Hello,

We run a rehabilitation and outdoor shop and want to sell an unpowered spring leg exoskeleton for the right leg. Our customers have a sore knee, or stand and walk all day. They want weight taken off the leg without batteries or charging. We expect to sell 2,000 a year.

On a straight leg it must take 490 N (50 kg). Each brace will be proof-loaded to one and a half times that. The knee must bend at least 110°, and the shin must tip 20° forward and back over the foot. On rising from a chair we want a light push: about 1 N m in all with the knee at a right angle. Plan for 800,000 strides, in sweat, dust and light rain.

The first size is for slim adults. Knee centres are 500 to 525 mm above the floor, standing in the brace, and the wearer must set the height by hand, without tools. The knee is 95 mm wide. The thigh is 100 mm wide at 75 mm above the knee centre, and the shin 70 mm wide at 100 mm below it. The middle of the shin lies about 15 mm outward of the middle of the knee. The brace is worn over a sock and may lift the heel by 15 mm at most. It should weigh under 1.2 kg.

Fingers and trousers must not get caught at the knee, and the padding on thigh and shin must come off for washing.

It should cost no more than 150 euros to make. The maker is a small brace workshop with lathes and a sewing room. It has two fitters for the whole line and about 60,000 euros for tooling.

Could you propose a design?

Kind regards

The designer's answer:

**What the leg asks for**

The 490 N has to pass from thigh to floor beside the leg. Two sides share it, so each carries 245 N below the knee. The knee's middle lies 15 mm inward of the shin's, so the hinges share it unevenly. With pins 50 mm outward and 80 mm inward of the shin's middle, the outer hinge takes 490 × 80/130 = 302 N. The calf shell passes the difference across.

**Where the load runs**

| Choice | Option | At the brief's limits | Verdict |
|---|---|---|---|
| Load path | One outer strut | 490 N × 55 mm = 27 N m, which the shin must resist sideways | out |
| | A strut each side | 245 N each, nearly in line with the leg | chosen |
| Height setting | Holes every 5 mm | 5 × 23.1 N/mm = 116 N a side between steps | out |
| | Screw, 1 mm pitch | 23 N a side per turn | chosen |
| Push at the knee | Torsion spring on the pin | 0.6 N m at 110° takes about 9 turns of 1.8 mm wire, 16 mm along the pin; this doubles the hinge's width | out |
| | Cam on a straight spring | fits inside a 16 mm round body | chosen |
| Shells | Laminated by hand | half an hour each is 2,000 hours a year, over half of two fitters' time | out |
| | Moulded | two tools | chosen |

From the top come a thigh shell, two hinges, a calf shell, two sprung struts with a ball at each end, and a steel stirrup under the heel. Pins 130 mm apart leave 106 mm between the hinge covers at knee height. The outer hinge stands almost over its strut. The inner one leans 15° to bring its load back toward the shin.

**A strut that gives 245 N**

The cost aim decides the springs: those in struts and knees come from a die-spring catalogue. The strut spring is 8 mm across, 70 mm long and 23.1 N/mm. Fitted at 68 mm it starts at 46 N and reaches 245 N after 8.6 mm. At 12 mm it gives 323 N, and an acetal pin inside it takes the rest. The two struts therefore meet their buffers at 646 N, and the proof load rests partly on the pins.

A 5 mm rod slides in an acetal bush in a 10 mm barrel. Its other end carries a brass screw, M7, in the tapped upper tube. The wearer holds the barrel and turns the tube; a knurled collar then closes the tube's slit nose on the rod. The setting runs from 17 mm shorter to 23 mm longer, with a stop at each end. At the shortest setting and full stroke, collar and barrel still stand 0.8 mm apart. Before the stroke that gap is 12.8 mm and would take a finger; at the longest setting it is 12.8 + 40 = 52.8 mm. An acetal sleeve on each collar therefore reaches 57 mm down over the barrel and covers the gap at every setting. At the shortest it leaves 41 mm of barrel to hold.

**Balls that follow the shin**

Each 6 mm ball sits in a rolled socket and tilts 25°. The strut already leans 3.3° sideways, which leaves more than 24° fore and aft. A small spring keeps an acetal cup on the ball; under load the cup moves 0.3 mm to a shoulder. At 25° the 3 mm neck sees about 125 MPa in bending (245 N × sin 25° at 3.2 mm) and 31 MPa direct. At the thread's 3.9 mm relief, 11 mm from the ball's centre, it is up to 195 MPa and 19 MPa, if the tightened seat takes none of it. Quenched and tempered 42CrMo4 yields at about 900 MPa, so it carries that, and 1.5 times it. Dust would wear an open ball, so a silicone boot 0.8 mm thick runs from the socket to the stud's neck. It bulges, and at 25° its long side stretches by only about a tenth. Stud, cup, spring, socket and boot are the same at all four joints, which also serves the cost aim.

**A push inside a 16 mm hinge**

The condyle turns on a 4 mm hardened pin, and its two lobes press a plunger down on a 37 N/mm spring. At 90° the lift is 4.1 mm and the lever 4.45 mm: (2.4 + 4.1) × 37 = 240 N, or 1.1 N m a side. Friction takes part of it; I estimate that 0.5 to 0.85 N m a side comes back. Lobes and plunger are hardened, because their line contact reaches about 690 MPa at full bend in the outer hinge. In the inner one the leaning plunger moves 1.8 mm sideways by then, mostly off one lobe, and the pressure rises to about 900 MPa.

A nose stops the leg straight, and a heel on the condyle stops it at 125°. A silicone boot covers the gap and keeps grease in and fingers out.

**Steel through the plastic**

The shells are glass-filled nylon, 3.5 mm thick, with 1.5° of draft. Bent 8 mm rods run through the calf shell's arms from hinge to ball stud, so thread and hinge pin hold in steel. The load passes up to 12.4 mm beside the outer rod: 245 × 12.4 = 3.0 N m, or about 60 MPa. The inner hinge's 188 N acts up to 29 mm beside its rod: 5.5 N m, or about 110 MPa. Turned inserts in the thigh shell spread the hinge stems' load over more plastic.

**Under the heel**

The stirrup is one 15 × 5 mm flat bar. Bar, tread and padded sole lift the heel 12 mm. If the brace stands on a stone under mid-heel, the bar carries 245 N × 34.7 mm = 8.5 N m, or 136 MPa in S355.

**How the pieces are made**

| Pieces | Material | Process, and what it asks |
|---|---|---|
| Thigh and calf shells | PA6-GF30 | injection moulded over steel; draft, even walls |
| Arm cores | S355 | bent in one plane, to lie in the mould's parting |
| Condyles; plungers | stainless 420; tool steel O1 | investment cast, hardened, ground where they fit |
| Forks, thigh inserts, upper tubes, collars | stainless 303 | turned; forks and tubes also slotted |
| Spring plugs | stainless 420 | turned, milled |
| Barrels, ball sockets | stainless 304 | turned, lips rolled; needs a ductile grade |
| Ball studs, rods | 42CrMo4, nickel-plated | turned |
| Setting screws, rod heads | brass | turned |
| Bushes, stop pins, collar sleeves; ball cups | acetal | turned; moulded |
| Knee and ball boots; tread | silicone; natural rubber | compression moulded |
| Instep strap | TPE | moulded |
| Stirrup; stud blocks | S355; S235 | bent; turned; then welded and painted |
| Ball springs; strap ring; ring clip | stainless 304 | coiled; bent wire; laser-cut and folded |
| Pads, straps, cuff, foot wrap | foam, textile | cut flat, sewn |

Die springs, dowels, spring pins, piping cord and the clip's screw are bought. There are no cables or hoses.

**Building and servicing it**

Each hinge is closed as a greased unit: condyle, pin, plunger, key pin, spring, pressed plug. It is pinned to its core, the boot is pulled over it, and the thigh shell is pinned to both stems. The struts are built from the rod outward, and their ball lips are rolled over the studs. Each collar's sleeve is pushed on over the barrel once the barrel's rim is rolled, and the ball boots are stretched on last. The studs then screw into stirrup and calf cores with thread lock. Straps thread through slots, and pads cling to hook tape. Rolled sockets cannot be opened, so a worn ball is replaced together with its socket, which unscrews from the strut once the thread lock is broken.

**Check against the brief**

- 490 N on a straight leg: to be tested. The springs reach it at 8.6 mm of travel, but straps and shell must also hold on the thigh without slipping. The strap pull that this takes, and its pressure on the skin, have to be worked out first.
- Proof load, 735 N: to be tested. The worked stresses stay below 240 MPa in stirrup and arm cores, and reach about 320 MPa in the studs. The thigh sockets take an estimated 6 N m a side at each step and are the place to watch: the stress in their nylon must be worked out before release.
- Knee bend 110°: met, 125°.
- Shin 20° each way: missed while the stirrup stands flat. The balls tilt over 24°, but they sit about 100 mm above the ankle joint, so a shin tipped 20° leans the struts about 30°. The stirrup has to rock under the heel for the rest. To cure this, the lower balls must come down about 100 mm, level with the ankle joint, so that the struts lean 20° with the shin. They must clear the ankle bones there, the ankle strap needs a hold other than the stud blocks and clear of the struts, and the stirrup's bending has to be worked out anew.
- Push of 1 N m in all: to be tested; estimated at 1.0 to 1.7 N m. It is light beside what rising takes, and the 490 N does not hold for a bent knee.
- 800,000 strides: to be tested; spring life is to be confirmed with the supplier, and the fatigue of studs and thigh sockets calculated.
- Knee centre 500 to 525 mm: met. It sets from 498 to 538 mm unloaded, so full load is available up to 529 mm.
- Set by hand: met, by collar and tube.
- Leg widths: met, with 106 mm at knee height, about 104 mm at the thigh and 75 mm at the shin. The tips of the pads reach further in, and their foam must give. At the hinges the margin is thinnest about 18 mm below the knee centre, where the leaning inner cover stands 48 mm from the knee's middle. Fuller calves need another shell.
- Heel lift 15 mm: met, 12 mm.
- Mass 1.2 kg: estimated at 1.02 kg, to be weighed.
- Nothing caught at the knee: missed. Boots cover both hinges, but in a deep squat the ears of the thigh shell close in behind them, to about 10 mm at 125°. The feet of the sockets come nearly as close, to about 13 mm, so moving the ears would not free a finger. Each hinge needs a folding fabric cover behind it, from ear to calf shell, that keeps fingers and trousers out and folds into those 10 mm. Its cut and its hold on both shells have to be worked out, and tried in a deep squat.
- Pads off for washing: met, they pull off their hook tape.
- Dust: to be tested. Boots cover the hinges and the balls; the collar sleeves shield the struts' bushes but don't seal them.
- Sweat and rain: missed. The stem pins in the thigh shell are only oiled and would rust, so they must be changed to stainless ones. The rest is to be tested; the painted stirrup and plated studs depend on their coatings.
- 2,000 a year with two fitters: not shown. They have under 2 hours for each brace, and the work times have to be added up against that.
- 150 euros and the tooling sum: not costed. Catalogue springs, one strut design and common ball joints serve them, but parts, labour and every mould must be priced before release.

Two more trade-offs. Past about 12° of forward strut lean the load line leaves the tread behind the heel (38 mm back, balls 184 mm up), and the foot wrap must steady the stirrup. From ankle height the line stays on the tread at 20°: 84 mm × tan 20° = 31 mm back. The 6 mm hinge stems are not meant to bear a body's weight in kneeling. Wearers will kneel all the same, so the stems must be thickened for that load, which has to be worked out; inserts and thigh sockets grow with them.

The model that follows doesn't yet have the lowered balls, the covers behind the hinges, the thicker stems or the stainless stem pins. All four hold up its release.

design.py (build123d, millimetres) builds the pieces and their assembly, and ends with product, the parts list, where each made piece names the folder of its shop programs. Its other words: bodies: what moves as one, the first standing still; joins: how the copies of a body hold; joints: a tree, each at 0 in the pose drawn; holds_by: the pair that keeps a setting, or hand, or load; flexible: thin and springy; stops: copies that meet at the end of a range; loops: pins that close a linkage; followers: pushed along until they touch; springs: their two ends; order: each copy with the way it comes from, and how far; show: about six seconds of the product at work; stands: false if it is held, hung or bolted down; along: threaded on before the wire is fixed; tube: a soft hose that may be pinched shut; slings: cloth or cord fast to two bodies; in_place: wound, tied or threaded where it sits; carries: the load of its use; yearly: how many are made in a year; spec: the ratings, loads, sizes and flows of such a product. Part 1 of 2:

FILE: design.py
"""Passive spring leg exoskeleton for a right leg"outer" is the -x side, "inner" the +x side, and the shells face -y."""
import functools
import math

from build123d import *


# ---- Skeleton
KNEE_Z = 515  # knee axis above the floor
KNEE_X = 15  # the knee's middle lies inward of the shin's
KNEE_HALF = 65  # half the distance between the knee pins
KNEE_BEND = 125
OUTER, INNER = SIDES = (-1, 1)
LEAN = {OUTER: 3, INNER: 15}  # the forks lean toward +x; both pins stay on the knee axis
UPPER_BALL = (55.5, 367.5)  # x, z
LOWER_BALL = (45, 184)
BALL_TILT = 25
STROKE = 12  # of the strut's spring
SHORTER, LONGER = 17, 23  # the strut's length setting
STRUT_L = math.dist(UPPER_BALL, LOWER_BALL)
STRUT_LEAN = math.degrees(math.asin((UPPER_BALL[0] - LOWER_BALL[0]) / STRUT_L))
EDGE = 0.3  # chamfer on turned edges
LEAD = 0.5  # chamfer where a piece is led in

# ---- Shells; heights count from the knee axis, widths from the shell's middle
WALL = 3.5
DRAFT = 1.5
RIM_R = 1.5
SHELL_BACK = 1  # the shells end just behind the middle of the uprights
THIGH_CONE = (58.5, 60, 7)  # inside radius, at this height, and taper in degrees
THIGH_TOP = [(-76, 122), (-35, 124), (5, 123), (41, 119), (76, 113)]
THIGH_HEM = [(-76, 70), (-60, 62), (-46, 53), (-22, 50), (-2, 53), (18, 49), (33, 52), (47, 60), (60, 63), (76, 65)]
THIGH_WINDOW = (31.5, 89, 22, 21, 6)  # x, z, width, height, corner radius
CALF_X = 2
CALF_CONE = (42.5, -105, 2)
CALF_TOP = [(-54, -68), (-34, -65), (-4, -68), (28, -63), (54, -66)]
CALF_HEM = [(-54, -126), (-4, -131), (54, -123)]
CALF_WINDOW = (24, -98, 17, 16, 6)
SOCKET_Z, SOCKET_D, SOCKET_TOP, SOCKET_DOME = 34, (11.4, 13.2), 77.5, 5.5  # the sockets that take the knee stems
GUSSET = (69, 77, 18, 11, 2)  # z, radius and centre y of its run, height at the root, crest radius
STUD_Z = -136.5  # where the upper ball studs seat
# The calf shell's arms, in rows: z, inner and outer edge, where the front runs out (across, forward), depth of the back
ARM_ROWS = {
    OUTER: [(STUD_Z, 52, 63, 57.5, 5.5, 5.5), (-131, 50, 63.6, 56, 6.5, 6), (-126, 36, 64, 39, 15.5, 6), (-122, 36, 63.7, 38.5, 16.5, 6), (-116, 37, 60.8, 41, 12.5, 6), (-106, 37, 55.3, 40, 10, 6.2),
            (-82, 37, 55.2, 40, 11, 6.2), (-72, 36, 57.4, 39, 14, 6.3), (-66, 39, 59.6, 44, 10, 6.7), (-58, 46.5, 62.3, 54, 7.8, 7.8), (-45, 46.4, 62.4, 54.4, 8, 8)],
    INNER: [(STUD_Z, 48, 59, 53.5, 5.5, 5.5), (-130, 46.5, 59.6, 53, 6, 6), (-123, 36, 60.1, 39, 14.5, 6), (-116, 37, 58.2, 41, 12.5, 6), (-106, 37, 55.6, 40, 10, 6.2),
            (-84, 37, 55.2, 40, 11, 6.2), (-74, 35, 59, 37, 15, 6.3), (-67, 35, 64, 38, 16.5, 6.5), (-61, 49, 68.3, 57, 8.5, 7.5), (-54, 55.2, 71.7, 63.4, 8, 8), (-42, 58.4, 75, 66.7, 8, 8)]}
# Behind each blend: x, z, half width, half height, tilt, depth
ARM_HOLLOWS = {OUTER: [(42, -123, 7.8, 16, -31, 9), (40, -68, 5.6, 14, 15, 9)], INNER: [(40, -121, 6.6, 15, -18, 8.5), (41.5, -64, 8.4, 18, 31, 11.3)]}
EAR, EAR_CORNER = (39, 79, 29, 4), 7  # for the lower thigh strap: from z, to z, length, thickness
EAR_BLEND, EAR_FLARE = 20, (3, 8)  # radius from the ear's top into the shell's back edge; width and length by which its root widens to the wall's inside
RIM_BEAD = (4, 1.5)  # radius and height of the bead before a strap slot

# ---- Steel in the shells
INSERT_D, INSERT_L, INSERT_BORE, INSERT_DEPTH = 8, 40, 6.03, 30
INSERT_GROOVES, INSERT_GROOVE = (5, 11), (2, 7.6)  # where; width and diameter
STEM_PIN_Z, STEM_PIN = 56, (2.5, 12, 0.5)  # ISO 8752: diameter, length, wall
CORE_D, CORE_BEND_R = 8, 12
CORE_KNEE = 56  # first bend, along the fork from the knee pin
CORE_HALF = 49  # the straight run, from the calf's middle
CORE_BENDS_Z = (-78, -109, -123)

# ---- Knee hinge; lengths count from the pin
PIN_D, PIN_L = 4, 14  # ISO 8734
PIN_TIGHT, PIN_RUN = 3.98, 4.04
END_PLAY = 0.5  # the stems stop short of their seats, so that the cross pins go in
STEM_D, STEM_TOP = 6, SOCKET_Z + INSERT_DEPTH - END_PLAY
STEM_FLAT = (16.5, 32, 0.7)  # from, to, depth
LOBE_SIDES, LOBE_ROUND, GROOVE_DEPTH = (1.3, 3.9), 0.5, 2
# The lobes are a cam of two arcs; the second takes over at CAM_BREAK degrees of bend
CAM_START, CAM_R, CAM_BREAK = (1, 2), (5.2, 8.4), 40  # y and z of the first centre; both radii
CAM_OVERRUN, CAM_TOP_R = 3, 3  # degrees past full bend; the round to its flat top
HUB_D, HUB_W = 6, 8.25
LUG_W, NOSE_Z, HEEL_SPAN = 4.4, (4.5, 8.5), (0.1, 2.4)  # the nose stops the straight leg, and the heel lands on the ramp at full bend
FORK_D, FORK_L, FORK_TOP, FORK_DOME = 16, 49, 9.5, 3.5
FORK_BORE, BORE_END = 12.8, 4.2
SLOT_W, SLOT_END, SLOT_FLOOR, SLOT_CORNER, SLOT_ROOT = 8.4, 11.4, 5, 2.5, 1.5
SLOT_LEVELS = [(4, SLOT_END), (SLOT_FLOOR, 9)]  # floor and end; the step leaves a wall where the inner fork leans away from the slot
FORK_FLAT, RAMP = 5.8, 30  # the cheeks are cut back to here, and the ledge under them slopes so many degrees
LAND_X, LAND_W, LAND_END, LAND_FLOOR = -1.9, 3.2, 10.6, 5  # this cut blunts the edge between the inner fork's flat and its bore
SPOT_X, SPOT_D = 7, 6.35  # spot face for the pin's drill
PLUNGER_D, PLUNGER_FOOT, PLUNGER_SHOULDER = 12.73, 13, 4.9
CROWN_W, CROWN_Y = 7.7, (-3.5, 5.1)
RIDGE, RIDGE_Y = {OUTER: (1.2, 0.8), INNER: (0.5, 0.3)}, 2.5  # radius and height; where it starts
KEY_AT, KEY_TIP, KEY_PIN, KEY_SLOT = 10, 7.8, (3, 10, 0.6), 3.2  # ISO 8752; it keeps the plunger from turning
# A side gives 0.2 N m at 20 degrees, 1.1 at 90 and 1.5 at full bend; greased, 0.85 and 1.05 of the last two come back on rising
KNEE_SPRING = dict(outer=12, wire=3, free_length=30, fitted_length=27.6)  # JIS B 5012 die spring: 89 N straight, 350 N fully bent
PLUG_D, PLUG_BORE, PLUG_FLOOR, PLUG_FLANGE, PLUG_FLAT = 12.83, 8.15, 1.4, 1, 7
FORK_PIN_AT, FORK_PIN = 45, (2.5, 16, 0.5)  # ISO 8752
PLUG_HOLE = 2.7
PLUG_L = FORK_L - PLUNGER_FOOT - KNEE_SPRING["fitted_length"]
BOOT_WALL, NECK_WALL, BOOT_GRIP, BOOT_ROOM = 1.2, 1, 0.25, 0.4  # sleeve and neck grip; the ribs stand clear of the fork
RIB_D, RIB_PITCH, RIBS, RIB_CREST, RIB_ROOT = 23.5, 7, 5, 1.7, 1.5
NECK_Z = 17

# ---- Ball joints; lengths count from the ball's centre
BALL_D, NECK_D, NECK_FOOT_D, NECK_R = 6, 3, 5, 1
HEX_AF, HEX_AT, HEX_H = 8, 7.5, 3.5
STUD_M, STUD_PITCH, STUD_L, STUD_RELIEF = 5, 0.8, 8, (1.3, 3.9)
STUD_TAP, STUD_DRILL, DRILL_POINT = 9.5, 12.2, 118  # the holes that take the studs
SOCKET_BORE, LIP_AT, LIP_BORE, LIP_D, LIP_FOOT = 6.1, 1.7, 5.4, 7, 0.4
CUP_D, CUP_RIM, CUP_BACK, CUP_STOP = 5.9, 1.8, 3.9, 4.2
BALL_SPRING = dict(wire=0.45, outer=4, active_coils=3, free_length=5.2, fitted_length=3.5)
POCKET_D, POCKET_END = 4.2, CUP_BACK + BALL_SPRING["fitted_length"]
STUD_SEAT = HEX_AT + HEX_H
BALL_BOOT_WALL, BALL_BOOT = 0.8, [(2, -6.9), (2, -6), (5.9, -2), (4.75, 0.8), (4.75, 3.4)]  # inside radius and z, from the stud's neck to the socket; it grips both

# ---- Struts; lengths count from the nearer ball's centre
TUBE_D, TUBE_L, TUBE_NECK, TUBE_KNURL = 10, 53, (2.5, 8.3), 10
SEAM = 5.5  # where barrel and upper tube seat on their sockets
FINE_M, FINE_PITCH, FINE_TAP, FINE_DRILL = 9, 0.5, 6, 7  # on the sockets and under the collar
SPIGOT_L, SPIGOT_RELIEF = 5, (1.3, 8.2)
SPIGOT_END = SEAM + SPIGOT_L
COLLAR_D, COLLAR_L = 11, 10
COLLAR_SLEEVE = (13, 61, 4)  # diameter, length, and grip on the collar; it still reaches the barrel at the longest setting
COLLAR_BORE, COLLAR_CONE = 5.6, (7.6, FINE_DRILL, 20)  # its cone shuts the collet: diameter, at this depth, half angle
COLLET_D, COLLET_BORE, COLLET_L, COLLET_THREAD, COLLET_SLIT = 7.4, 5.03, 9, 4.5, 0.6  # the upper tube's nose
ROD_D = 5
ROD_END_M, ROD_END_PITCH, ROD_RELIEF = 4, 0.7, (1.3, 3)
HEAD_D, HEAD_L = 8.15, 5.5
SCREW_M, SCREW_PITCH, SCREW_THREAD, SCREW_L, SCREW_NOSE_D = 7, 1, 5, 6.8, 5.7  # the setting screw on the rod's tip
SCREW_AT = SPIGOT_END + SHORTER
TUBE_TAP, TUBE_FLOOR = (SCREW_AT + LONGER + length for length in (SCREW_THREAD + 0.2, SCREW_L))
BARREL_L, BARREL_BORE = 85.5, 8.4  # tube 10 x 0.8
BARREL_RIM = (0.7, 6.8)  # thickness and bore of the rolled rim
BUSH_SEAT, BUSH_D, BUSH_BORE, BUSH_END = 8.8, 8.76, 5.1, 7
ROD_AT = SEAM + BARREL_L - BUSH_END - HEAD_L
ROD_L = round(STRUT_L - ROD_AT - SCREW_AT - SCREW_L + HEAD_L, 1)
# 46 N as fitted, the rated 245 N after 8.6 mm, 323 N at the stop; peened and preset, and sold for a million strokes to 255 N
STRUT_SPRING = dict(outer=8, wire=2, free_length=70, fitted_length=ROD_AT - SPIGOT_END)  # JIS B 5012 die spring
STOP_D, STOP_HOLE, STOP_AT = 3.5, 3.4, 8.2  # an acetal pin in the spring buffers overloads
STOP_L = ROD_AT - STROKE - STOP_AT

# ---- Stirrup
BLOCK_D, BLOCK_L, BLOCK_SLOT = 10, 30, (5.2, 10)
BLOCK_TOP = LOWER_BALL[1] - STUD_SEAT
BAR_T, BAR_BEND_R = 5, 9.5
BAR_W, BAR_TAPER_Z = 15, (126, 138)  # between these heights it narrows to the stud blocks
TREAD_W, TREAD_Y, TREAD_FLOOR, TREAD_CORNER, TREAD_PLAY = 50, (-46, 38), 2, 14, 0.4
TREAD_GROOVE, TREAD_GROOVES = (3, 2), (-35, -25, -15, 15, 25)  # width and depth; y
SOLE_Z = TREAD_FLOOR + BAR_T
BAR_PATH = [(42, SOLE_Z - BAR_T / 2), (50, 62), (LOWER_BALL[0], 125), (LOWER_BALL[0], BLOCK_TOP - BLOCK_L + BLOCK_SLOT[1])]  # x, z

# ---- Pads, as (degrees from the front toward +x, z); windows as from and to in degrees, and height
THIGH_PAD_T, CALF_PAD_T = 8, 5
THIGH_PAD = [(-3, 46), (10, 40), (30, 37), (52, 44), (68, 46), (84, 34), (100, 23), (114, 32), (119, 52), (108, 68), (80, 72), (68, 80), (66, 100), (60, 114), (46, 124), (33, 131), (0, 134),
             (-36, 136), (-50, 131), (-62, 121), (-66, 106), (-68, 88), (-80, 79), (-112, 75), (-127, 60), (-124, 40), (-112, 30), (-96, 40), (-76, 50), (-55, 45), (-35, 37), (-18, 40), (-3, 46)]
THIGH_PAD_WINDOW = (19, 51, 26)
CALF_PAD = [(0, -136), (35, -135), (58, -132), (65, -120), (66, -100), (68, -84), (80, -78), (110, -76), (128, -62), (122, -47), (104, -44), (86, -54), (66, -59), (40, -59), (15, -62), (-5, -66),
            (-40, -63), (-70, -63), (-95, -56), (-118, -45), (-131, -60), (-118, -78), (-82, -83), (-69, -89), (-66, -104), (-64, -124), (-55, -135), (-30, -137), (0, -136)]
CALF_PAD_WINDOW = (20, 55, 19)

# ---- Straps run round wheels (x, y, radius; + turns left), from and to an angle on the first and last
STRAP_T, STRAP_W, STRAP_SLOT = 1.5, 25, (4, 26.5)
LAP = STRAP_T + 0.05  # one layer on another
TAB_L, TAB_W, TAB_T = 38, 25, 1  # hook tape, sewn under each free end; straps and foot wrap are faced with loop
STRAP_BACK, STRAP_SEAM = 25, 13  # half the straight run behind the leg; where the sewn end stops


def folded_strap(y, r, outer, inner):
    """Sewn to itself round the outer slot's bar; then behind the leg, out through the inner slot, and back on to itself."""
    back = lambda side, radius: (side * STRAP_BACK, y, radius)
    tail = r + LAP + TAB_T
    return [(STRAP_SEAM, y + r - LAP, 0), back(OUTER, r - LAP), *outer, back(OUTER, -r), back(INNER, -r), *inner, back(INNER, tail), (-STRAP_BACK, y + tail, 0)], 0, 0


UPPER_STRAP = folded_strap(45, 33, [(-63, 5.2, -5.4), (-52, 28, -19)], [(62.5, 4.3, 4.5), (77, 40, 16)])
LOWER_STRAP = folded_strap(6, 33, [(-65, 4.3, -3.4), (-63, 14, -10)], [(65, 4.3, 3.4), (79, 14.5, 13)])
CALF_STRAP = folded_strap(46, 20, [(-42.4, 2.4, -2.4), (-60, 13, -13)], [(42.4, 2.4, 2.4), (49, 8, 8), (58, 32, 16)])
# Where each lies in its shell: y and z of its slots, rise to the back and fall to the inner side in degrees, half the span of the slots
UPPER_LIE, LOWER_LIE, CALF_LIE = (-16, 95, -5, 1, 63), (16, 59, 21, 0, 65), (-11.5, -101, -12, -2, 46)

# ---- Ankle brace
CUFF_T, CUFF_H, CUFF_Z = 5, 46, 139
CUFF_FRONT, CUFF_REAR = (15, -18, 22), (4, 13, 30)  # corners: centre and outside radius
ANKLE_STRAP_W, ANKLE_STRAP_Z = 38, 159  # its middle
RING_WIRE, RING_SPAN, RING_Y, RING_TURN = 3, (9, 45), 9, 135  # centre line; its front bar; the way that the strap pulls it
CLIP_T, CLIP_W, CLIP_Z, CLIP_LEG, CLIP_EYE = 1.21, 12, 157, 4.5, 2.2  # legs to each side of the screw; mean radius of its bends
CLIP_M, CLIP_PITCH, CLIP_HOLE = 4, 0.7, 4.5
CLIP_SCREW_L, CLIP_SCREW_HEAD, CLIP_SCREW_KEY = 10, (7.6, 0.3, 3.1, 2.2), (2.5, 1.3)  # ISO 7380: rim and crown, across and high; hexagon and its depth
WEB_T, WEB_W, WEB_Y, WEB_Z = 3, 16, 11, (50, 82, 128, 165)  # its ends and bends
WRAP_T, WRAP_Y, SEAM_GAP = 5, (-95, 40), 0.3
WRAP_SIDE = (48, 50, 12, 6)  # x at this z in the mouth; it leans out, and narrows to the heel, by these degrees
WRAP_ROOF = (76, 11, 18)  # z in the mouth; it falls to the sides, and rises to the ankle, by these degrees
WRAP_CORNERS = (24, 17, 60, 17, 24)  # outside radii
WRAP_THROAT, WRAP_HEEL = -45, (60, 18)  # y where it opens for the ankle; height and corner radius of its sides at the heel
WRAP_SLIT_X = 22  # it opens along the instep, under the strap
BINDING_D = 6.5
INSTEP_T, INSTEP_Y, INSTEP_END_Z, INSTEP_TAB_Z = 2, (-84, -66), 40, 39
INSTEP_RIB = (3.8, 2.6, 9, 12)  # pitch, diameter, first from the middle, count a side
KEEPER_T, KEEPER_W, KEEPER_FOOT = 1, 12, 4

UP = (Align.CENTER, Align.CENTER, Align.MIN)


def tan(degrees):
    return math.tan(math.radians(degrees))


def polar(r, degrees):
    return Vector(r, 0).rotate(Axis.Z, degrees)


# ---- Features that several pieces share
def shank(d, z0, z1, mode=Mode.ADD):
    with Locations((0, 0, min(z0, z1))):
        Cylinder(d / 2, abs(z1 - z0), align=UP, mode=mode)


def bore(d, z0, z1):
    shank(d, z0, z1, Mode.SUBTRACT)


def cross_hole(d, z, along):
    with Locations(Plane((0, 0, z), z_dir=along)):
        Cylinder(d / 2, 200, mode=Mode.SUBTRACT)


def drilled(d, depth):
    """A blind hole upward from z = 0; depth is to the drill's tip."""
    point = d / 2 / tan(DRILL_POINT / 2)
    bore(d, 0, depth - point)
    with Locations((0, 0, depth - point)):
        Cone(d / 2, 0, point, align=UP, mode=Mode.SUBTRACT)


def stud_hole():
    """Drilled and tapped upward for a ball stud."""
    bore(STUD_M, 0, STUD_TAP)
    drilled(STUD_M - STUD_PITCH, STUD_DRILL)


def fine_thread(z):
    """Drilled and tapped upward from z."""
    bore(FINE_M, z, z + FINE_TAP)
    bore(FINE_M - FINE_PITCH, z, z + FINE_DRILL)


def rims(part, *circles):
    """The circular edges of the given (diameter, z)."""
    return [e for e in part.edges().filter_by(GeomType.CIRCLE) if any(abs(2 * e.radius - d) + abs(e.arc_center.Z - z) < 1e-4 for d, z in circles)]


def turns(wheels, start, end):
    """For a band round wheels: each wheel's centre and radius, the angle where the band meets it, and the angle it turns."""
    heads = [start + math.copysign(90, wheels[0][2])]
    for a, b in zip(wheels, wheels[1:]):
        heads.append(math.degrees(math.atan2(b[1] - a[1], b[0] - a[0]) - math.asin((b[2] - a[2]) / math.dist(a[:2], b[:2]))))
    heads.append(end + math.copysign(90, wheels[-1][2]))
    if not wheels[0][2]:  # straight ends
        heads[0], heads[-1] = heads[1], heads[-2]
    return [(Vector(x, y), r, a - 90, (b - a) % math.copysign(360, r)) for (x, y, r), a, b in zip(wheels, heads, heads[1:])]


def band_side(route, right):
    """The lines and arcs of a band, so far to the right of its middle."""
    edges, last = [], None
    for centre, r, meets, turn in turns(*route):
        a, b, c = (centre + polar(r + right, meets + turn * f) for f in (0, 0.5, 1))
        edges += [Edge.make_line(last, a)] if last is not None else []
        edges += [Edge.make_three_point_arc(a, b, c)] if r else []
        last = c
    return edges


def band_section(route, thickness):
    a, b = band_side(route, thickness / 2), band_side(route, -thickness / 2)
    return Face(Wire([*a, Edge.make_line(a[-1] @ 1, b[-1] @ 1), *b, Edge.make_line(b[0] @ 0, a[0] @ 0)]))


def band(route, thickness, width):
    with BuildPart() as strip:
        extrude(band_section(route, thickness), width / 2, both=True)
    return strip.part


def cord(path, d):
    with BuildPart() as run:
        with BuildSketch(Plane(path @ 0, z_dir=path % 0)):
            Circle(d / 2)
        sweep(path=path)
    return run.part


def two_arcs(a, u, b, v):
    """From a, heading u, smoothly to b, heading v."""
    chord = b - a
    ahead = chord.dot(u + v)
    handle = chord.length ** 2 / (ahead + math.sqrt(ahead ** 2 + 2 * (1 - u.dot(v)) * chord.length ** 2))
    first = Edge.make_tangent_arc(a, u, (a + b + (u - v) * handle) / 2)
    return [first, Edge.make_tangent_arc(first @ 1, first % 1, b)]


def rounded_route(points, radius):
    """The route along a polyline whose corners are bent to one radius."""
    points, wheels = [Vector(p) for p in points], []
    for a, b, c in zip(points, points[1:], points[2:]):
        u, v = (b - a).normalized(), (c - b).normalized()
        centre = b + (v - u).normalized() * (radius / math.cos(math.radians(u.get_angle(v) / 2)))
        wheels.append((centre.X, centre.Y, math.copysign(radius, u.cross(v).Z)))
    return [(points[0].X, points[0].Y, 0), *wheels, (points[-1].X, points[-1].Y, 0)], 0, 0


# ---- Shells
def cone_r(cone, z):
    return cone[0] + (z - cone[1]) * tan(cone[2])


def leg_room(cone, grow=0.0, back=60):
    """The leg's room in a shell: a cone in front, opening to the back with draft."""
    wires = []
    for z in (cone[1] - 100, cone[1] + 100):
        r = cone_r(cone, z) + grow
        a = polar(r, -2 * DRAFT)
        b = Vector(a.X + (back - a.Y) * tan(2 * DRAFT), back)
        corners = [Vector(s * p.X, p.Y, z) for s, p in ((1, a), (1, b), (-1, b), (-1, a))]
        wires.append(Wire([Edge.make_three_point_arc(corners[3], (0, -r, z), corners[0]), *(Edge.make_line(p, q) for p, q in zip(corners, corners[1:]))]))
    return Solid.make_loft(wires, ruled=True)


def shell_wall(cone, top, hem, window):
    """The curved wall with its outline and two windows, all drafted toward the front."""
    def outline(y):
        a, b = (Edge.make_spline([Vector(x, y, z + way * y * tan(DRAFT)) for x, z in line]) for line, way in ((top, 1), (hem, -1)))
        return Wire([a, Edge.make_line(a @ 1, b @ 1), b, Edge.make_line(b @ 0, a @ 0)])

    x, z, width, height, corner = window
    with BuildPart() as wall:
        add(leg_room(cone, WALL, SHELL_BACK))
        add(Solid.make_loft([outline(10), outline(-80)], ruled=True), mode=Mode.INTERSECT)
        add(leg_room(cone), mode=Mode.SUBTRACT)
        with BuildSketch(Plane.XZ.offset(math.sqrt(cone_r(cone, z) ** 2 - (x + width / 2) ** 2) - 5)):
            with Locations((-x, z), (x, z)):
                RectangleRounded(width, height, corner)
        extrude(amount=35, taper=-DRAFT, mode=Mode.SUBTRACT)
        skin = lambda p: abs(math.hypot(p.X, p.Y) - cone_r(cone, p.Z) - WALL) < 0.3
        rim = [e for e in wall.edges() if all(skin(e @ f) for f in (0, 0.5, 1)) and not (e.length > 40 and abs((e % 0.5).Z) > 0.9)]
        fillet(rim, RIM_R)
    return wall.part


def eased(rows, count=36):
    """Rows at even heights, on curves through the given ones that never overshoot."""
    rates = [[(v - u) / (b[0] - a[0]) for u, v in zip(a, b)] for a, b in zip(rows, rows[1:])]
    slopes = [rates[0], *([2 * p * q / (p + q) if p * q > 0 else 0 for p, q in zip(a, b)] for a, b in zip(rates, rates[1:])), rates[-1]]
    for i in range(count + 1):
        z = rows[0][0] + (rows[-1][0] - rows[0][0]) * i / count
        k = sum(z > r[0] for r in rows[1:-1])
        h = rows[k + 1][0] - rows[k][0]
        t = (z - rows[k][0]) / h
        yield [(1 + 2 * t) * (1 - t) ** 2 * a + t * (1 - t) ** 2 * h * p + t * t * (3 - 2 * t) * b + t * t * (t - 1) * h * q for a, b, p, q in zip(rows[k], rows[k + 1], slopes[k], slopes[k + 1])]


def upright(rows, side):
    """A round arm that flows into the shell's wall."""
    wires, k = [], 0.552  # a quarter circle's handle
    for z, inside, outside, nose, front, back in eased(rows):
        crest, reach = max((inside + outside) / 2, outside - 1.2 * back), k * min(front, back)
        slim = ((outside - crest) / (crest - inside)) ** 2
        quarters = [[(inside, 0), (inside, -k * front), (nose - k * (nose - inside), -front), (nose, -front)],
                    [(nose, -front), (nose + k * slim * (outside - nose), -front), (outside, -reach), (outside, 0)],
                    [(outside, 0), (outside, k * back), (crest + k * (outside - crest), back), (crest, back)],
                    [(crest, back), (crest - k * (outside - crest), back), (inside, k * back * slim), (inside, 0)]]
        wires.append(Wire([Edge.make_bezier(*[(side * x, y, z) for x, y in q]) for q in quarters]))
    return Solid.make_loft(wires)


def strap_place(lie):
    return Pos(0, lie[0], lie[1]) * Rot(lie[2], lie[3], 0)


def slot_plane(lie, side):
    """In the middle of a strap's slot, looking out of the shell."""
    return Plane((strap_place(lie) * Pos(side * lie[4], 0, 0)).position, x_dir=Vector(0, 1, 0).rotate(Axis.X, lie[2]), z_dir=(side, 0, 0))


def strap_slot(lie, side):
    with BuildPart() as slot:
        with BuildSketch(slot_plane(lie, side).offset(-9)):
            RectangleRounded(*STRAP_SLOT, 1.5)
        extrude(amount=22, taper=-DRAFT)
    return slot.part


def slot_bead(cone, lie, side):
    """The bead that stiffens a slot's front edge."""
    r, height = RIM_BEAD
    ends = [slot_plane(lie, side).from_local_coords((-STRAP_SLOT[0] / 2 - 0.4, way * STRAP_SLOT[1] / 2)) for way in SIDES]
    a, b = (Vector(side * math.sqrt((cone_r(cone, p.Z) + WALL + height - r) ** 2 - p.Y ** 2), p.Y, p.Z) for p in ends)
    with BuildPart() as bead:
        with Locations(Plane((a + b) / 2, x_dir=(b - a).cross(Vector(0, 1, 0)), z_dir=b - a)):
            Cylinder(r, (b - a).length)
        fillet(bead.edges().filter_by(GeomType.CIRCLE), 0.9 * r)
        add(leg_room(cone, WALL / 2), mode=Mode.SUBTRACT)
    return bead.part


def thigh_socket():
    foot, head = SOCKET_D
    with BuildPart() as socket:
        with BuildSketch(Plane.YZ) as section:
            Polygon((0, SOCKET_TOP), (0, SOCKET_Z), (foot / 2, SOCKET_Z), (head / 2, SOCKET_TOP), align=None)
            fillet(section.vertices().sort_by(Axis.X)[-1], SOCKET_DOME)
        revolve()
    return socket.part


def thigh_gussets():
    """The ridges that run forward from both sockets and fade into the wall."""
    z, r, y, height, crest = GUSSET
    with BuildPart() as ridge:
        with BuildSketch(Plane.YZ) as section:
            Polygon((y + r, z), (y + r - 16, z + height / 2), (y + r - 16, z - height / 2), align=None)
            fillet(section.vertices().sort_by(Axis.X)[-1], crest)
        revolve(axis=Axis((0, y, 0), (0, 0, 1)))
        split(bisect_by=Plane.XZ.offset(-SHELL_BACK / 4))
        add(leg_room(THIGH_CONE, WALL / 2), mode=Mode.SUBTRACT)
    return ridge.part


def thigh_ear(side):
    """It takes the lower strap, and its root braces the socket against the wall."""
    (low, high, length, thick), (flare, run) = EAR, EAR_FLARE
    root, top = SHELL_BACK / 3, high + EAR_BLEND + WALL
    half = lambda y: (thick - y * tan(DRAFT)) / 2
    with BuildPart() as ear:
        with BuildSketch(Plane.YZ) as outline:
            Polygon((root, low), (length, low + 1), (length, high - 1), (SHELL_BACK, high), (SHELL_BACK, top), (root, top), align=None)
            fillet(outline.vertices().group_by(Axis.X)[-1], EAR_CORNER)
            fillet(outline.vertices().sort_by_distance((SHELL_BACK, high))[0], EAR_BLEND)
        extrude(amount=thick + flare, both=True)
        with BuildSketch():
            plan = [(half(root), root), (half(length), length), (-half(length), length), (-half(run), run), (-half(root) - flare, root)]
            Polygon(*[(side * x, y) for x, y in plan[::side]], align=None)
        extrude(amount=top, mode=Mode.INTERSECT)
    return ear.part


@functools.cache
def thigh_moulding():
    with BuildPart() as shell:
        add(shell_wall(THIGH_CONE, THIGH_TOP, THIGH_HEM, THIGH_WINDOW))
        add(thigh_gussets())
        for side in SIDES:
            with BuildPart():
                add(thigh_ear(side).moved(Pos(side * KNEE_HALF, 0, 0)))
                add(thigh_socket().moved(Pos(side * KNEE_HALF, 0, 0)))
                add(leg_room(THIGH_CONE, 0.2), mode=Mode.SUBTRACT)
            add(slot_bead(THIGH_CONE, UPPER_LIE, side))
            add([strap_slot(lie, side) for lie in (UPPER_LIE, LOWER_LIE)], mode=Mode.SUBTRACT)
    return shell.part


def make_thigh_shell():
    with BuildPart() as shell:
        add(thigh_moulding())
        with GridLocations(2 * KNEE_HALF, 0, 2, 1):
            add(insert_body().moved(Pos(0, 0, SOCKET_Z)), mode=Mode.SUBTRACT)
        with Locations(*[Plane((side * KNEE_HALF, 0, STEM_PIN_Z), z_dir=(1, 0, 0)) for side in SIDES]):
            Cylinder(STEM_PIN[0] / 2, 2 * INSERT_D, mode=Mode.SUBTRACT)
    return shell.part


def insert_body():
    width, root = INSERT_GROOVE
    with BuildPart() as body:
        shank(INSERT_D, 0, INSERT_L)
        chamfer(rims(body, (INSERT_D, INSERT_L)), EDGE)
        for z in INSERT_GROOVES:  # they key it in the plastic
            bore(INSERT_D, z, z + width)
            shank(root, z, z + width)
    return body.part


def make_thigh_insert():
    with BuildPart() as insert:
        add(insert_body())
        bore(INSERT_BORE, 0, INSERT_DEPTH)
        chamfer(rims(insert, (INSERT_BORE, 0)), EDGE)
        cross_hole(STEM_PIN[0], STEM_PIN_Z - SOCKET_Z, (1, 0, 0))
    return insert.part


def fork_place(side):
    """In the calf shell's frame."""
    return Pos(KNEE_X - CALF_X + side * KNEE_HALF, 0, 0) * Rot(0, LEAN[side], 0)


def core_route(side):
    """From the spring plug down to the ball stud, in x and z of the calf shell."""
    top = [(fork_place(side) * Pos(0, 0, -a)).position for a in (FORK_L - PLUG_L + PLUG_FLOOR, CORE_KNEE)]
    stud_x, run_x = side * UPPER_BALL[0] - CALF_X, side * CORE_HALF
    return rounded_route([*((p.X, p.Z) for p in top), *zip((run_x, run_x, stud_x), CORE_BENDS_Z), (stud_x, STUD_Z)], CORE_BEND_R)


def core_rod(side):
    path = Plane.XZ * Wire(band_side(core_route(side), 0))
    with BuildPart() as rod:
        with BuildSketch(Plane(path @ 0, x_dir=(0, 1, 0), z_dir=path % 0)):
            Circle(CORE_D / 2)
        sweep(path=path)
    return rod.part


def arm_core(side):
    with BuildPart() as core:
        add(core_rod(side))
        with Locations(fork_place(side)):
            cross_hole(FORK_PIN[0], -FORK_PIN_AT, (0, 1, 0))
        with Locations((side * UPPER_BALL[0] - CALF_X, 0, STUD_Z)):
            stud_hole()
    return core.part


def make_outer_core():
    return arm_core(OUTER)


def make_inner_core():
    return arm_core(INNER)


def arm_hollows(side, grow=0.0):
    """They keep the wall even where an arm flows into the shell."""
    hollows = []
    for x, z, half_width, half_height, tilt, depth in ARM_HOLLOWS[side]:
        with BuildPart() as hollow:
            for y, share in ((depth, 1.1), (0, 1), (-depth / 2, 0.9), (-depth - grow, 0.5)):
                with BuildSketch(Plane.XZ.offset(-y)):
                    with Locations((side * x, z)):
                        Ellipse(half_width * share + grow, half_height * share + grow, rotation=90 + (90 - tilt) * side)
            loft()
        hollows.append(hollow.part)
    return hollows


@functools.cache
def calf_moulding():
    with BuildPart() as shell:
        add(shell_wall(CALF_CONE, CALF_TOP, CALF_HEM, CALF_WINDOW))
        for side in SIDES:
            with BuildPart():
                add(upright(ARM_ROWS[side], side))
                split(bisect_by=Plane(fork_place(side)).offset(-FORK_L), keep=Keep.BOTTOM)  # the fork's seat
                add(leg_room(CALF_CONE, 0.2), mode=Mode.SUBTRACT)
            add(slot_bead(CALF_CONE, CALF_LIE, side))
            add(strap_slot(CALF_LIE, side), mode=Mode.SUBTRACT)
            add(arm_hollows(side), mode=Mode.SUBTRACT)
    return shell.part


def make_calf_shell():
    with BuildPart() as shell:
        add(calf_moulding())
        add([core_rod(side) for side in SIDES], mode=Mode.SUBTRACT)
    return shell.part


# ---- Knee hinge
CAM_CENTRES = Vector(CAM_START), Vector(CAM_START) + polar(CAM_R[0] - CAM_R[1], CAM_BREAK - 90)
CAM_REST = CAM_R[0] - CAM_START[1]  # the plunger's top under the pin, with the leg straight
CAM_LIFT = CAM_R[1] + CAM_CENTRES[1].dot(polar(1, KNEE_BEND - 90)) - CAM_REST
PLUNGER_TRAVEL = {side: CAM_LIFT / math.cos(math.radians(LEAN[side])) for side in SIDES}
KEY_DEPTH = KEY_PIN[1] + KEY_PIN[0] / 2 / tan(DRILL_POINT / 2)  # from the key pin's tip to the drill's
KEY_RUN = (KEY_AT - END_PLAY, KEY_AT + round(PLUNGER_TRAVEL[INNER] + END_PLAY, 1))  # the centres of the key slot's ends


def cam_outline():
    with BuildSketch() as cam:
        with BuildLine():
            first = CenterArc(CAM_CENTRES[0], CAM_R[0], 160, 110 + CAM_BREAK)
            second = CenterArc(CAM_CENTRES[1], CAM_R[1], CAM_BREAK - 90, KNEE_BEND + CAM_OVERRUN - CAM_BREAK)
            shoulder = JernArc(second @ 1, second % 1, CAM_TOP_R, 180 - KNEE_BEND - CAM_OVERRUN) @ 1
            top = Line(shoulder, (0, shoulder.Y))
            Spline(top @ 1, first @ 0, tangents=(top % 1, first % 0))
        make_face()
    return cam.sketch


def condyle_body(stock=0.0):
    """The hinge's upper member; stock is left on the faces that are ground. At full bend its heel keeps the stem 2.8 mm off the fork, as room for the folded bellows."""
    start, end, depth = STEM_FLAT
    inside, outside = LOBE_SIDES
    heel = [(Vector(FORK_FLAT, -SLOT_END) + polar(along, -RAMP)).rotate(Axis.Z, KNEE_BEND) for along in HEEL_SPAN]
    with BuildPart() as body:
        with BuildSketch(Plane.YZ.offset(inside)):
            add(cam_outline())
        extrude(amount=outside - inside)
        fillet(body.edges().filter_by(Plane.YZ), LOBE_ROUND)
        mirror(about=Plane.YZ)
        with BuildSketch(Plane.YZ):
            add(cam_outline())
            offset(amount=-GROOVE_DEPTH)
        extrude(amount=inside, both=True)
        with BuildSketch(Plane.YZ):
            Polygon((0, heel[0].Y - heel[0].X), *heel, (0, heel[1].Y), align=None)
            with Locations((-SLOT_FLOOR, NOSE_Z[0])):
                Rectangle(SLOT_FLOOR, NOSE_Z[1] - NOSE_Z[0], align=Align.MIN)
        extrude(amount=LUG_W / 2, both=True)
        Cylinder(HUB_D / 2, HUB_W + 2 * stock, rotation=(0, 90, 0))
        shank(STEM_D, 1, STEM_TOP)
        shank(STEM_D + 2 * stock, end + 1, STEM_TOP)
        chamfer(rims(body, (STEM_D + 2 * stock, STEM_TOP)), LEAD + stock)
        with BuildSketch(Plane.YZ):
            with Locations((STEM_D / 2 - depth + 5, (start + end) / 2)):
                SlotOverall(end - start + 5, 10, rotation=90)
        extrude(amount=STEM_D, both=True, mode=Mode.SUBTRACT)
    return body.part


def make_condyle():
    with BuildPart() as condyle:
        add(condyle_body())
        cross_hole(PIN_RUN, 0, (1, 0, 0))
        cross_hole(STEM_PIN[0], STEM_PIN_Z, (1, 0, 0))
    return condyle.part


def fork(side):
    level = Rot(0, -LEAN[side], 0)  # the slot is square to the knee axis, and the pin lies along it
    with BuildPart() as slot:
        for floor, end in SLOT_LEVELS:
            with BuildPart() as pocket:
                with BuildSketch(Plane.XZ.offset(floor)):
                    with Locations((0, FORK_D - end)):
                        RectangleRounded(SLOT_W, 2 * FORK_D, SLOT_CORNER)
                extrude(amount=-FORK_D)
                fillet(pocket.edges().group_by(Axis.Y)[0], SLOT_ROOT)
        with BuildSketch(Plane.YZ):
            foot = Vector(FORK_FLAT, -SLOT_END) + polar(FORK_D, -RAMP)
            Polygon((FORK_FLAT, FORK_D), (FORK_FLAT, -SLOT_END), foot, (foot.X, FORK_D), align=None)
        extrude(amount=FORK_D, both=True)
    with BuildPart() as body:
        shank(FORK_D, PLUG_FLANGE - FORK_L, FORK_TOP)
        fillet(rims(body, (FORK_D, FORK_TOP)), FORK_DOME)
        bore(FORK_BORE, -FORK_L, -BORE_END)
        chamfer(rims(body, (FORK_D, PLUG_FLANGE - FORK_L), (FORK_BORE, PLUG_FLANGE - FORK_L)), EDGE)
        cross_hole(FORK_PIN[0], -FORK_PIN_AT, (0, 1, 0))
        with BuildSketch(Plane.XZ):
            with Locations((0, -sum(KEY_RUN) / 2)):
                SlotCenterToCenter(KEY_RUN[1] - KEY_RUN[0], KEY_SLOT, rotation=90)
        extrude(amount=FORK_D, mode=Mode.SUBTRACT)
        with Locations(level):
            add(slot.part, mode=Mode.SUBTRACT)
        if side == INNER:
            with BuildSketch(Plane.XZ.offset(-LAND_FLOOR)):
                with Locations((LAND_X, -LAND_END / 2)):
                    SlotCenterToCenter(LAND_END, LAND_W, rotation=90)
            extrude(amount=-FORK_D, mode=Mode.SUBTRACT)
        with Locations(level * Rot(0, 90, 0)):
            bore(SPOT_D, SPOT_X, FORK_D)
            bore(PIN_TIGHT, -FORK_D, FORK_D)
    return body.part


def make_outer_fork():
    return fork(OUTER)


def make_inner_fork():
    return fork(INNER)


def plunger(side, stock=0.0):
    """The lobes ride on its level top, to each side of the ridge; stock is left on the faces that are ground."""
    lean, (ridge, height) = LEAN[side], RIDGE[side]
    top = Rot(0, -lean, 0) * Pos(0, 0, -CAM_REST)
    d, foot = PLUNGER_D + 2 * stock, -PLUNGER_FOOT - stock
    with BuildPart() as above:
        with Locations(top):
            Box(30, 30, 10, align=UP)
            with Locations(Pos(CAM_LIFT * tan(lean) / 2, RIDGE_Y, height - ridge) * Rot(-90, 0, 0)):
                bore(2 * ridge, 0, PLUNGER_D)
    with BuildPart() as body:
        shank(d, foot, -PLUNGER_SHOULDER)
        chamfer(body.edges().filter_by(GeomType.CIRCLE), EDGE + stock)
        with BuildSketch(Plane.XY.offset(-KEY_AT)):
            Circle(d / 2)
            with Locations((top.position.X, sum(CROWN_Y) / 2)):
                Rectangle(CROWN_W, CROWN_Y[1] - CROWN_Y[0], mode=Mode.INTERSECT)
        extrude(amount=KEY_AT)
        add(above.part, mode=Mode.SUBTRACT)
    return body.part


def keyed_plunger(side):
    with BuildPart() as body:
        add(plunger(side))
        with Locations(Plane((0, -KEY_TIP, -KEY_AT), z_dir=(0, 1, 0))):
            drilled(KEY_PIN[0], KEY_DEPTH)
    return body.part


def make_outer_plunger():
    return keyed_plunger(OUTER)


def make_inner_plunger():
    return keyed_plunger(INNER)


def make_spring_plug():
    """Pressed into the fork up to its flange, it shuts the spring in; the flat clocks it in the press. Its play on the core lets both hinges settle on one axis."""
    with BuildPart() as plug:
        shank(FORK_D, 0, PLUG_FLANGE)
        split(bisect_by=Plane.XZ.offset(-PLUG_FLAT))
        shank(PLUG_D, 0, PLUG_L)
        bore(PLUG_BORE, 0, PLUG_L - PLUG_FLOOR)
        chamfer(rims(plug, (PLUG_D, PLUG_L), (PLUG_BORE, 0)), EDGE)
        cross_hole(PLUG_HOLE, FORK_L - FORK_PIN_AT, (0, 1, 0))
    return plug.part


def boot_form(side, outside):
    """The boot's outside or inside as a solid: sleeve and ribs along the fork, the neck along the stem."""
    sleeve, root = ((FORK_D + BOOT_WALL) / 2 + room for room in (-BOOT_GRIP, BOOT_ROOM))
    wheels = [(sleeve, -FORK_L, 0)]
    for k in range(RIBS):
        z = RIB_PITCH * (k + 2 - RIBS)
        wheels += [((root if k else sleeve) + RIB_ROOT, z - RIB_PITCH / 2, -RIB_ROOT), ((RIB_D - BOOT_WALL) / 2 - RIB_CREST, z, RIB_CREST)]
    wall = band_side(([*wheels, (root, RIB_PITCH * 1.4, 0)], 0, 0), BOOT_WALL * (outside - 0.5))
    foot, shoulder = wall[0] @ 0, wall[-1] @ 1
    with BuildPart() as form:
        with BuildSketch(Plane.XZ):
            with BuildLine():
                add(wall)
                Polyline(shoulder, (0, shoulder.Y), (0, foot.Y), foot)
            make_face()
        revolve()
        with BuildSketch(Plane.XY.offset(shoulder.Y)):
            Circle(shoulder.X)
        with BuildSketch(Plane(Rot(0, -LEAN[side], 0)).offset(NECK_Z + outside / 2)) as neck:
            Circle(STEM_D / 2 - BOOT_GRIP + NECK_WALL * outside)
        loft()
        extrude(neck.sketch, SOCKET_Z - NECK_Z - outside / 2)
    return form.part


def boot(side):
    with BuildPart() as bellows:
        add(boot_form(side, True))
        add(boot_form(side, False), mode=Mode.SUBTRACT)
    return bellows.part


def make_outer_bellows():
    return boot(OUTER)


def make_inner_bellows():
    return boot(INNER)


def coil(spring):
    """The room that a coil spring takes"""
    with BuildPart() as tube:
        shank(spring["outer"], 0, spring["fitted_length"])
        bore(spring["outer"] - 2 * spring["wire"], 0, spring["fitted_length"])
    return tube.part


def make_ball_spring():
    return coil(BALL_SPRING)


# ---- Ball joints and struts
STUD_ROUTE = [(0, 0, -BALL_D / 2), (NECK_D / 2 + NECK_R, -3.2, NECK_R), (NECK_FOOT_D / 2 + LEAD, LEAD - HEX_AT, LEAD)], 90, 270  # ball, neck and its root, in r and z


def make_ball_stud():
    line = band_side(STUD_ROUTE, 0)
    with BuildPart() as stud:
        with BuildSketch(Plane.XY.offset(-STUD_SEAT)):
            RegularPolygon(HEX_AF / 2, 6, major_radius=False)
        extrude(amount=HEX_H)
        with BuildSketch(Plane.XZ):
            with BuildLine():
                add(line)
                Polyline(line[-1] @ 1, (0, -HEX_AT), line[0] @ 0)
            make_face()
        revolve()
        shank(STUD_RELIEF[1], -STUD_SEAT, -STUD_SEAT - STUD_RELIEF[0])
        shank(STUD_M, -STUD_SEAT - STUD_RELIEF[0], -STUD_SEAT - STUD_L)
        chamfer(rims(stud, (STUD_M, -STUD_SEAT - STUD_L)), LEAD)
    return stud.part


def socket_mouth():
    """The end of a strut, with its lip rolled over the ball."""
    r = SOCKET_BORE / 2
    throat = (LIP_BORE / 2, -math.sqrt(r ** 2 - (LIP_BORE / 2) ** 2))
    with BuildPart() as mouth:
        with BuildSketch(Plane.XZ):
            with BuildLine():
                Polyline(throat, (LIP_BORE / 2, -LIP_AT), (LIP_D / 2, -LIP_AT), (TUBE_D / 2, LIP_FOOT), (TUBE_D / 2, CUP_STOP), (r, CUP_STOP), (r, 0))
                RadiusArc((r, 0), throat, r)
            make_face()
        revolve()
    return mouth.part


def collet_d(z):
    """The cone between collar and collet, so far into the collar."""
    d, depth, angle = COLLAR_CONE
    return d - 2 * (z - depth) * tan(angle)


def collet_z(d):
    return (collet_d(0) - d) / 2 / tan(COLLAR_CONE[2])


def make_upper_tube():
    """Tapped for the setting screw, which its floor stops at the longest setting; its nose is a collet, drawn shut on the rod."""
    taper = collet_z(COLLET_D)
    with BuildPart() as tube:
        shank(TUBE_D, SEAM, TUBE_L - TUBE_NECK[0])  # knurled at this end, drawn smooth
        shank(TUBE_NECK[1], SEAM, TUBE_L)
        with Locations((0, 0, TUBE_L)):
            shank(FINE_M, 0, COLLET_THREAD)
            shank(COLLET_D, 0, taper)
            with Locations((0, 0, taper)):
                Cone(COLLET_D / 2, collet_d(COLLET_L) / 2, COLLET_L - taper, align=UP)
        chamfer(rims(tube, (FINE_M, TUBE_L + COLLET_THREAD)), EDGE)
        fine_thread(SEAM)
        bore(SCREW_M, SEAM, TUBE_TAP)
        bore(SCREW_M - SCREW_PITCH, SEAM, TUBE_FLOOR)
        bore(COLLET_BORE, SEAM, TUBE_L + COLLET_L)
        with Locations(*[Pos(0, 0, TUBE_L) * Rot(0, 0, turn) for turn in (0, 90)]):
            Box(COLLET_SLIT, TUBE_D, COLLET_L, align=UP, mode=Mode.SUBTRACT)
    return tube.part


def make_ball_socket():
    with BuildPart() as socket:
        add(socket_mouth())
        shank(TUBE_D, CUP_STOP, SEAM)
        shank(SPIGOT_RELIEF[1], SEAM, SEAM + SPIGOT_RELIEF[0])
        shank(FINE_M, SEAM + SPIGOT_RELIEF[0], SPIGOT_END)
        chamfer(rims(socket, (FINE_M, SPIGOT_END)), EDGE)
        chamfer(rims(socket, (TUBE_D, SEAM)), EDGE / 2)  # the seam that shows
        bore(POCKET_D, CUP_STOP, POCKET_END)
        bore(STOP_HOLE, STOP_AT, SPIGOT_END)
    return socket.part


def make_ball_cup():
    with BuildPart() as cup:
        shank(CUP_D, CUP_RIM, CUP_BACK)
        Sphere(BALL_D / 2, mode=Mode.SUBTRACT)
    return cup.part


def make_ball_boot():
    """It bulges, so that the ball can tilt."""
    with BuildPart() as boot:
        for right, mode in ((BALL_BOOT_WALL, Mode.ADD), (0, Mode.SUBTRACT)):
            line = band_side(rounded_route(BALL_BOOT, 1.5 * BALL_BOOT_WALL), right)
            foot, head = line[0] @ 0, line[-1] @ 1
            with BuildSketch(Plane.XZ):
                with BuildLine():
                    add(line)
                    Polyline(head, (0, head.Y), (0, foot.Y), foot)
                make_face()
            revolve(mode=mode)
    return boot.part


def ring(d, hole, length):
    with BuildPart() as part:
        shank(d, 0, length)
        chamfer(part.edges().filter_by(GeomType.CIRCLE), EDGE)
        bore(hole, 0, length)
    return part.part


def make_lock_collar():
    d, depth, _ = COLLAR_CONE
    with BuildPart() as collar:
        add(ring(COLLAR_D, COLLAR_BORE, COLLAR_L))  # knurled, drawn smooth
        fine_thread(0)
        with Locations((0, 0, depth)):
            Cone(d / 2, COLLAR_BORE / 2, collet_z(COLLAR_BORE) - depth, align=UP, mode=Mode.SUBTRACT)
    return collar.part


def make_collar_sleeve():
    """Pressed on the collar's knurl, it keeps fingers out of the gap above the barrel."""
    return ring(COLLAR_SLEEVE[0], COLLAR_D - 0.05, COLLAR_SLEEVE[1])


def make_setting_screw():
    with BuildPart() as screw:
        add(ring(SCREW_M, ROD_END_M, SCREW_THREAD))
        shank(SCREW_NOSE_D, SCREW_THREAD, SCREW_L)
        bore(ROD_END_M, 0, SCREW_L)
    return screw.part


def make_stop_pin():
    return dowel(STOP_D, STOP_L)


def make_rod_head():
    return ring(HEAD_D, ROD_END_M, HEAD_L)


def make_guide_bush():
    return ring(BUSH_D, BUSH_BORE, BUSH_END - BARREL_RIM[0])


def make_rod():
    with BuildPart() as rod:
        shank(ROD_END_M, 0, HEAD_L - ROD_RELIEF[0])
        shank(ROD_RELIEF[1], HEAD_L - ROD_RELIEF[0], HEAD_L)
        shank(ROD_D, HEAD_L, ROD_L / 2)
        chamfer(rims(rod, (ROD_END_M, 0)), LEAD)
        mirror(about=Plane.XY.offset(ROD_L / 2))
    return rod.part


def make_barrel():
    with BuildPart() as barrel:
        shank(TUBE_D, 0, BARREL_L)
        fillet(rims(barrel, (TUBE_D, BARREL_L)), BARREL_RIM[0])
        bore(BARREL_RIM[1], 0, BARREL_L)
        bore(BARREL_BORE, 0, BARREL_L - BUSH_END)
        bore(BUSH_SEAT, BARREL_L - BUSH_END, BARREL_L - BARREL_RIM[0])
        fine_thread(0)
    return barrel.part


# ---- Stirrup
BAR_ROUTE = rounded_route([(side * x, z) for side in SIDES for x, z in BAR_PATH[::side]], BAR_BEND_R + BAR_T / 2)


def make_stirrup():
    """One U under the heel; y is up. A side buckles at 3.5 times its share of the rated load."""
    heights, widths = (0, *BAR_TAPER_Z, BAR_PATH[-1][1]), (BAR_W, BAR_W, BLOCK_D, BLOCK_D)
    with BuildPart() as bar:
        extrude(band_section(BAR_ROUTE, BAR_T), BAR_W, both=True)
        with BuildSketch(Plane.YZ):
            Polygon(*[(y, side * width / 2) for side in SIDES for y, width in list(zip(heights, widths))[::-side]], align=None)
        extrude(amount=100, both=True, mode=Mode.INTERSECT)
    return bar.part


def make_stud_block():
    with BuildPart() as block:
        shank(BLOCK_D, -BLOCK_L, 0)
        chamfer(block.edges().filter_by(GeomType.CIRCLE), EDGE)
        with Locations(Rot(180, 0, 0)):
            stud_hole()
        with Locations((0, 0, -BLOCK_L)):
            Box(BLOCK_SLOT[0], BAR_W, BLOCK_SLOT[1], align=UP, mode=Mode.SUBTRACT)
        cross_hole(CLIP_M, CLIP_Z - BLOCK_TOP, (1, 0, 0))  # the ring goes on the inner side of a left or a right leg
    return block.part


def make_tread():
    """A heel as high as the stirrup, which lies in its channel."""
    with BuildPart() as tread:
        with BuildSketch():
            with Locations((0, sum(TREAD_Y) / 2)):
                RectangleRounded(TREAD_W, TREAD_Y[1] - TREAD_Y[0], TREAD_CORNER)
        extrude(amount=SOLE_Z)
        with Locations((0, 0, TREAD_FLOOR)):
            Box(TREAD_W, BAR_W + TREAD_PLAY, BAR_T, align=UP, mode=Mode.SUBTRACT)
        with Locations(*[(0, y, 0) for y in TREAD_GROOVES]):
            Box(TREAD_W, *TREAD_GROOVE, align=UP, mode=Mode.SUBTRACT)
    return tread.part


# ---- Pads and straps
def pad_edges(outline, window, z):
    """The pad's outline and its two windows, as closed curves of (degrees, z)."""
    a, b, height = window
    full = lambda v: math.copysign(abs(v) ** 0.5, v)
    holes = [[Vector(side * (a + b) / 2 + (b - a) / 2 * full(p.X), z + height / 2 * full(p.Y)) for p in (polar(1, 90 * q + t) for q in range(4) for t in (0, 14, 45, 76))] for side in SIDES]
    return [Edge.make_spline([Vector(p) for p in outline]), *(Edge.make_spline(h, periodic=True) for h in holes)]

def pad(cone, thickness, edges):
    """Flat foam laid into the shell's cone; its cut edges are square to it."""
    def cutter(edge):
        count = round(edge.length / 3)
        spots = [edge @ (k / count) for k in range(count + 1)]
        rings = [[polar(cone_r(cone, p.Y) + out, p.X - 90) + Vector(0, 0, p.Y - out * tan(cone[2])) for p in spots] for out in (2, -thickness - 2)]
        return Face.make_surface_from_curves(*(Edge.make_spline(r, parameters=list(range(len(r)))) for r in rings))

    low, high = cone[1] - 100, cone[1] + 100
    with BuildPart() as sleeve:
        with BuildSketch(Plane.YZ):
            across = thickness * math.hypot(1, tan(cone[2]))
            Polygon(*[(cone_r(cone, z) - t, z) for z, t in ((low, 0), (high, 0), (high, across), (low, across))], align=None)
        revolve()
    with BuildPart() as liner:
        add(Compound(sleeve.part.split(Shell(cutter(edges[0])), keep=Keep.ALL)).solids().sort_by(SortBy.VOLUME)[0])
        for hole in edges[1:]:
            add(Compound(liner.part.split(Shell(cutter(hole)), keep=Keep.ALL)).solids().sort_by(SortBy.VOLUME)[-1], mode=Mode.REPLACE)
    return liner.part


THIGH_PAD_EDGES = pad_edges(THIGH_PAD, THIGH_PAD_WINDOW, THIGH_WINDOW[1] + 1)
CALF_PAD_EDGES = pad_edges(CALF_PAD, CALF_PAD_WINDOW, CALF_WINDOW[1])


def make_thigh_pad():
    return pad(THIGH_CONE, THIGH_PAD_T, THIGH_PAD_EDGES)


def make_calf_pad():
    return pad(CALF_CONE, CALF_PAD_T, CALF_PAD_EDGES)


def make_upper_thigh_strap():
    return band(UPPER_STRAP, STRAP_T, STRAP_W)


def make_lower_thigh_strap():
    return band(LOWER_STRAP, STRAP_T, STRAP_W)


def make_calf_strap():
    return band(CALF_STRAP, STRAP_T, STRAP_W)


def make_hook_tab():
    with BuildPart() as tab:
        Box(TAB_L, TAB_W, TAB_T, align=UP)
    return tab.part


def tab_place(lie, route):
    """Under the tail of a leg strap, hooks down."""
    return strap_place(lie) * Pos(0, route[0][-1][1] - STRAP_T / 2 - TAB_T, 0) * Rot(-90, 0, 0)


# ---- Ankle brace
def wheel(corner, side, grow):
    return side * corner[0], corner[1], corner[2] + grow


BLOCK_WHEEL = (LOWER_BALL[0], 0, BLOCK_D / 2)
CUFF_BACK = CUFF_REAR[1] + CUFF_REAR[2] - CUFF_T / 2
CUFF_ROUTE = [(-SEAM_GAP / 2, CUFF_BACK, 0), *(wheel(c, s, -CUFF_T / 2) for c, s in ((CUFF_REAR, -1), (CUFF_FRONT, -1), (CUFF_FRONT, 1), (CUFF_REAR, 1))), (SEAM_GAP / 2, CUFF_BACK, 0)], 0, 0
ANKLE_ROUND = [(BLOCK_WHEEL, 1), (CUFF_FRONT, 1), (CUFF_FRONT, -1), (BLOCK_WHEEL, -1), (CUFF_REAR, -1), (CUFF_REAR, 1)]
RING_R, EYE_R = RING_SPAN[0] / 2, (RING_WIRE + LAP) / 2
CLIP_PLACE = Pos(LOWER_BALL[0] + BLOCK_D / 2 + STRAP_T, 0, CLIP_Z)
CLIP_H = 2 * CLIP_T + 0.02  # both legs, screwed down
CLIP_ROUTE = [(CLIP_T / 2, -CLIP_LEG, 0), (CLIP_T / 2 + CLIP_EYE, RING_Y, -CLIP_EYE), (CLIP_H - CLIP_T / 2 + CLIP_EYE, CLIP_LEG, CLIP_EYE), (CLIP_H - CLIP_T / 2, -CLIP_LEG, 0)], 0, 0
RING_PLACE = CLIP_PLACE * Pos(CLIP_T / 2 + CLIP_EYE, RING_Y, ANKLE_STRAP_Z - CLIP_Z) * Rot(0, 0, RING_TURN) * Pos(RING_R, 0) * Rot(90, 0, 0)


def behind_block(side, along, out=0.0):
    """On the ankle strap's straight run from a stud block back to the cuff; x points away from the ankle."""
    meets = turns([BLOCK_WHEEL, CUFF_REAR], 0, 0)[1][2]
    return Pos(side * LOWER_BALL[0], 0) * Rot(0, 0, 90 - side * (90 - meets)) * Pos((BLOCK_D + STRAP_T) / 2 + out, side * along)


def ankle_route():
    """From under the ring's clip once round the cuff and both stud blocks, through the ring, and back on to itself."""
    plan = lambda place, r: (place.position.X, place.position.Y, r)
    there = [(x, y, -r) for x, y, r in (wheel(c, s, STRAP_T / 2) for c, s in ANKLE_ROUND)]
    back = [wheel(CUFF_REAR, s, STRAP_T / 2 + LAP + TAB_T) for s in (INNER, OUTER)]
    return [plan(behind_block(INNER, CLIP_W), 0), *there, plan(RING_PLACE * Pos(RING_R, 0), EYE_R), *back, plan(behind_block(OUTER, 0, LAP + TAB_T), 0)], 0, 0


def ankle_tab_place():
    return behind_block(OUTER, (TAB_W + BLOCK_D) / 2, STRAP_T / 2) * Plane((0, 0, ANKLE_STRAP_Z), x_dir=(0, 0, 1), z_dir=(1, 0, 0)).location


def make_ankle_cuff():
    """Open at the back, where the strap draws it in."""
    return band(CUFF_ROUTE, CUFF_T, CUFF_H)


def make_cuff_binding():
    return cord(Wire(band_side(CUFF_ROUTE, 0)), CUFF_T)


def make_ankle_strap():
    with BuildPart() as strap:
        add(band(ankle_route(), STRAP_T, ANKLE_STRAP_W))
        with Locations(Plane((LOWER_BALL[0], 0, CLIP_Z - ANKLE_STRAP_Z), z_dir=(1, 0, 0))):
            bore(CLIP_HOLE, 0, BLOCK_D)
    return strap.part


def make_ring_clip():
    with BuildPart() as clip:
        add(band(CLIP_ROUTE, CLIP_T, CLIP_W))
        cross_hole(CLIP_HOLE, 0, (1, 0, 0))
    return clip.part


RING_ROUTE = [(-RING_R, -SEAM_GAP, 0), *((0, way * (RING_SPAN[1] / 2 - RING_R), RING_R) for way in SIDES), (-RING_R, SEAM_GAP, 0)], 0, 0


def make_strap_ring():
    """The wire's ends meet inside the clip."""
    return cord(Wire(band_side(RING_ROUTE, 0)), RING_WIRE)
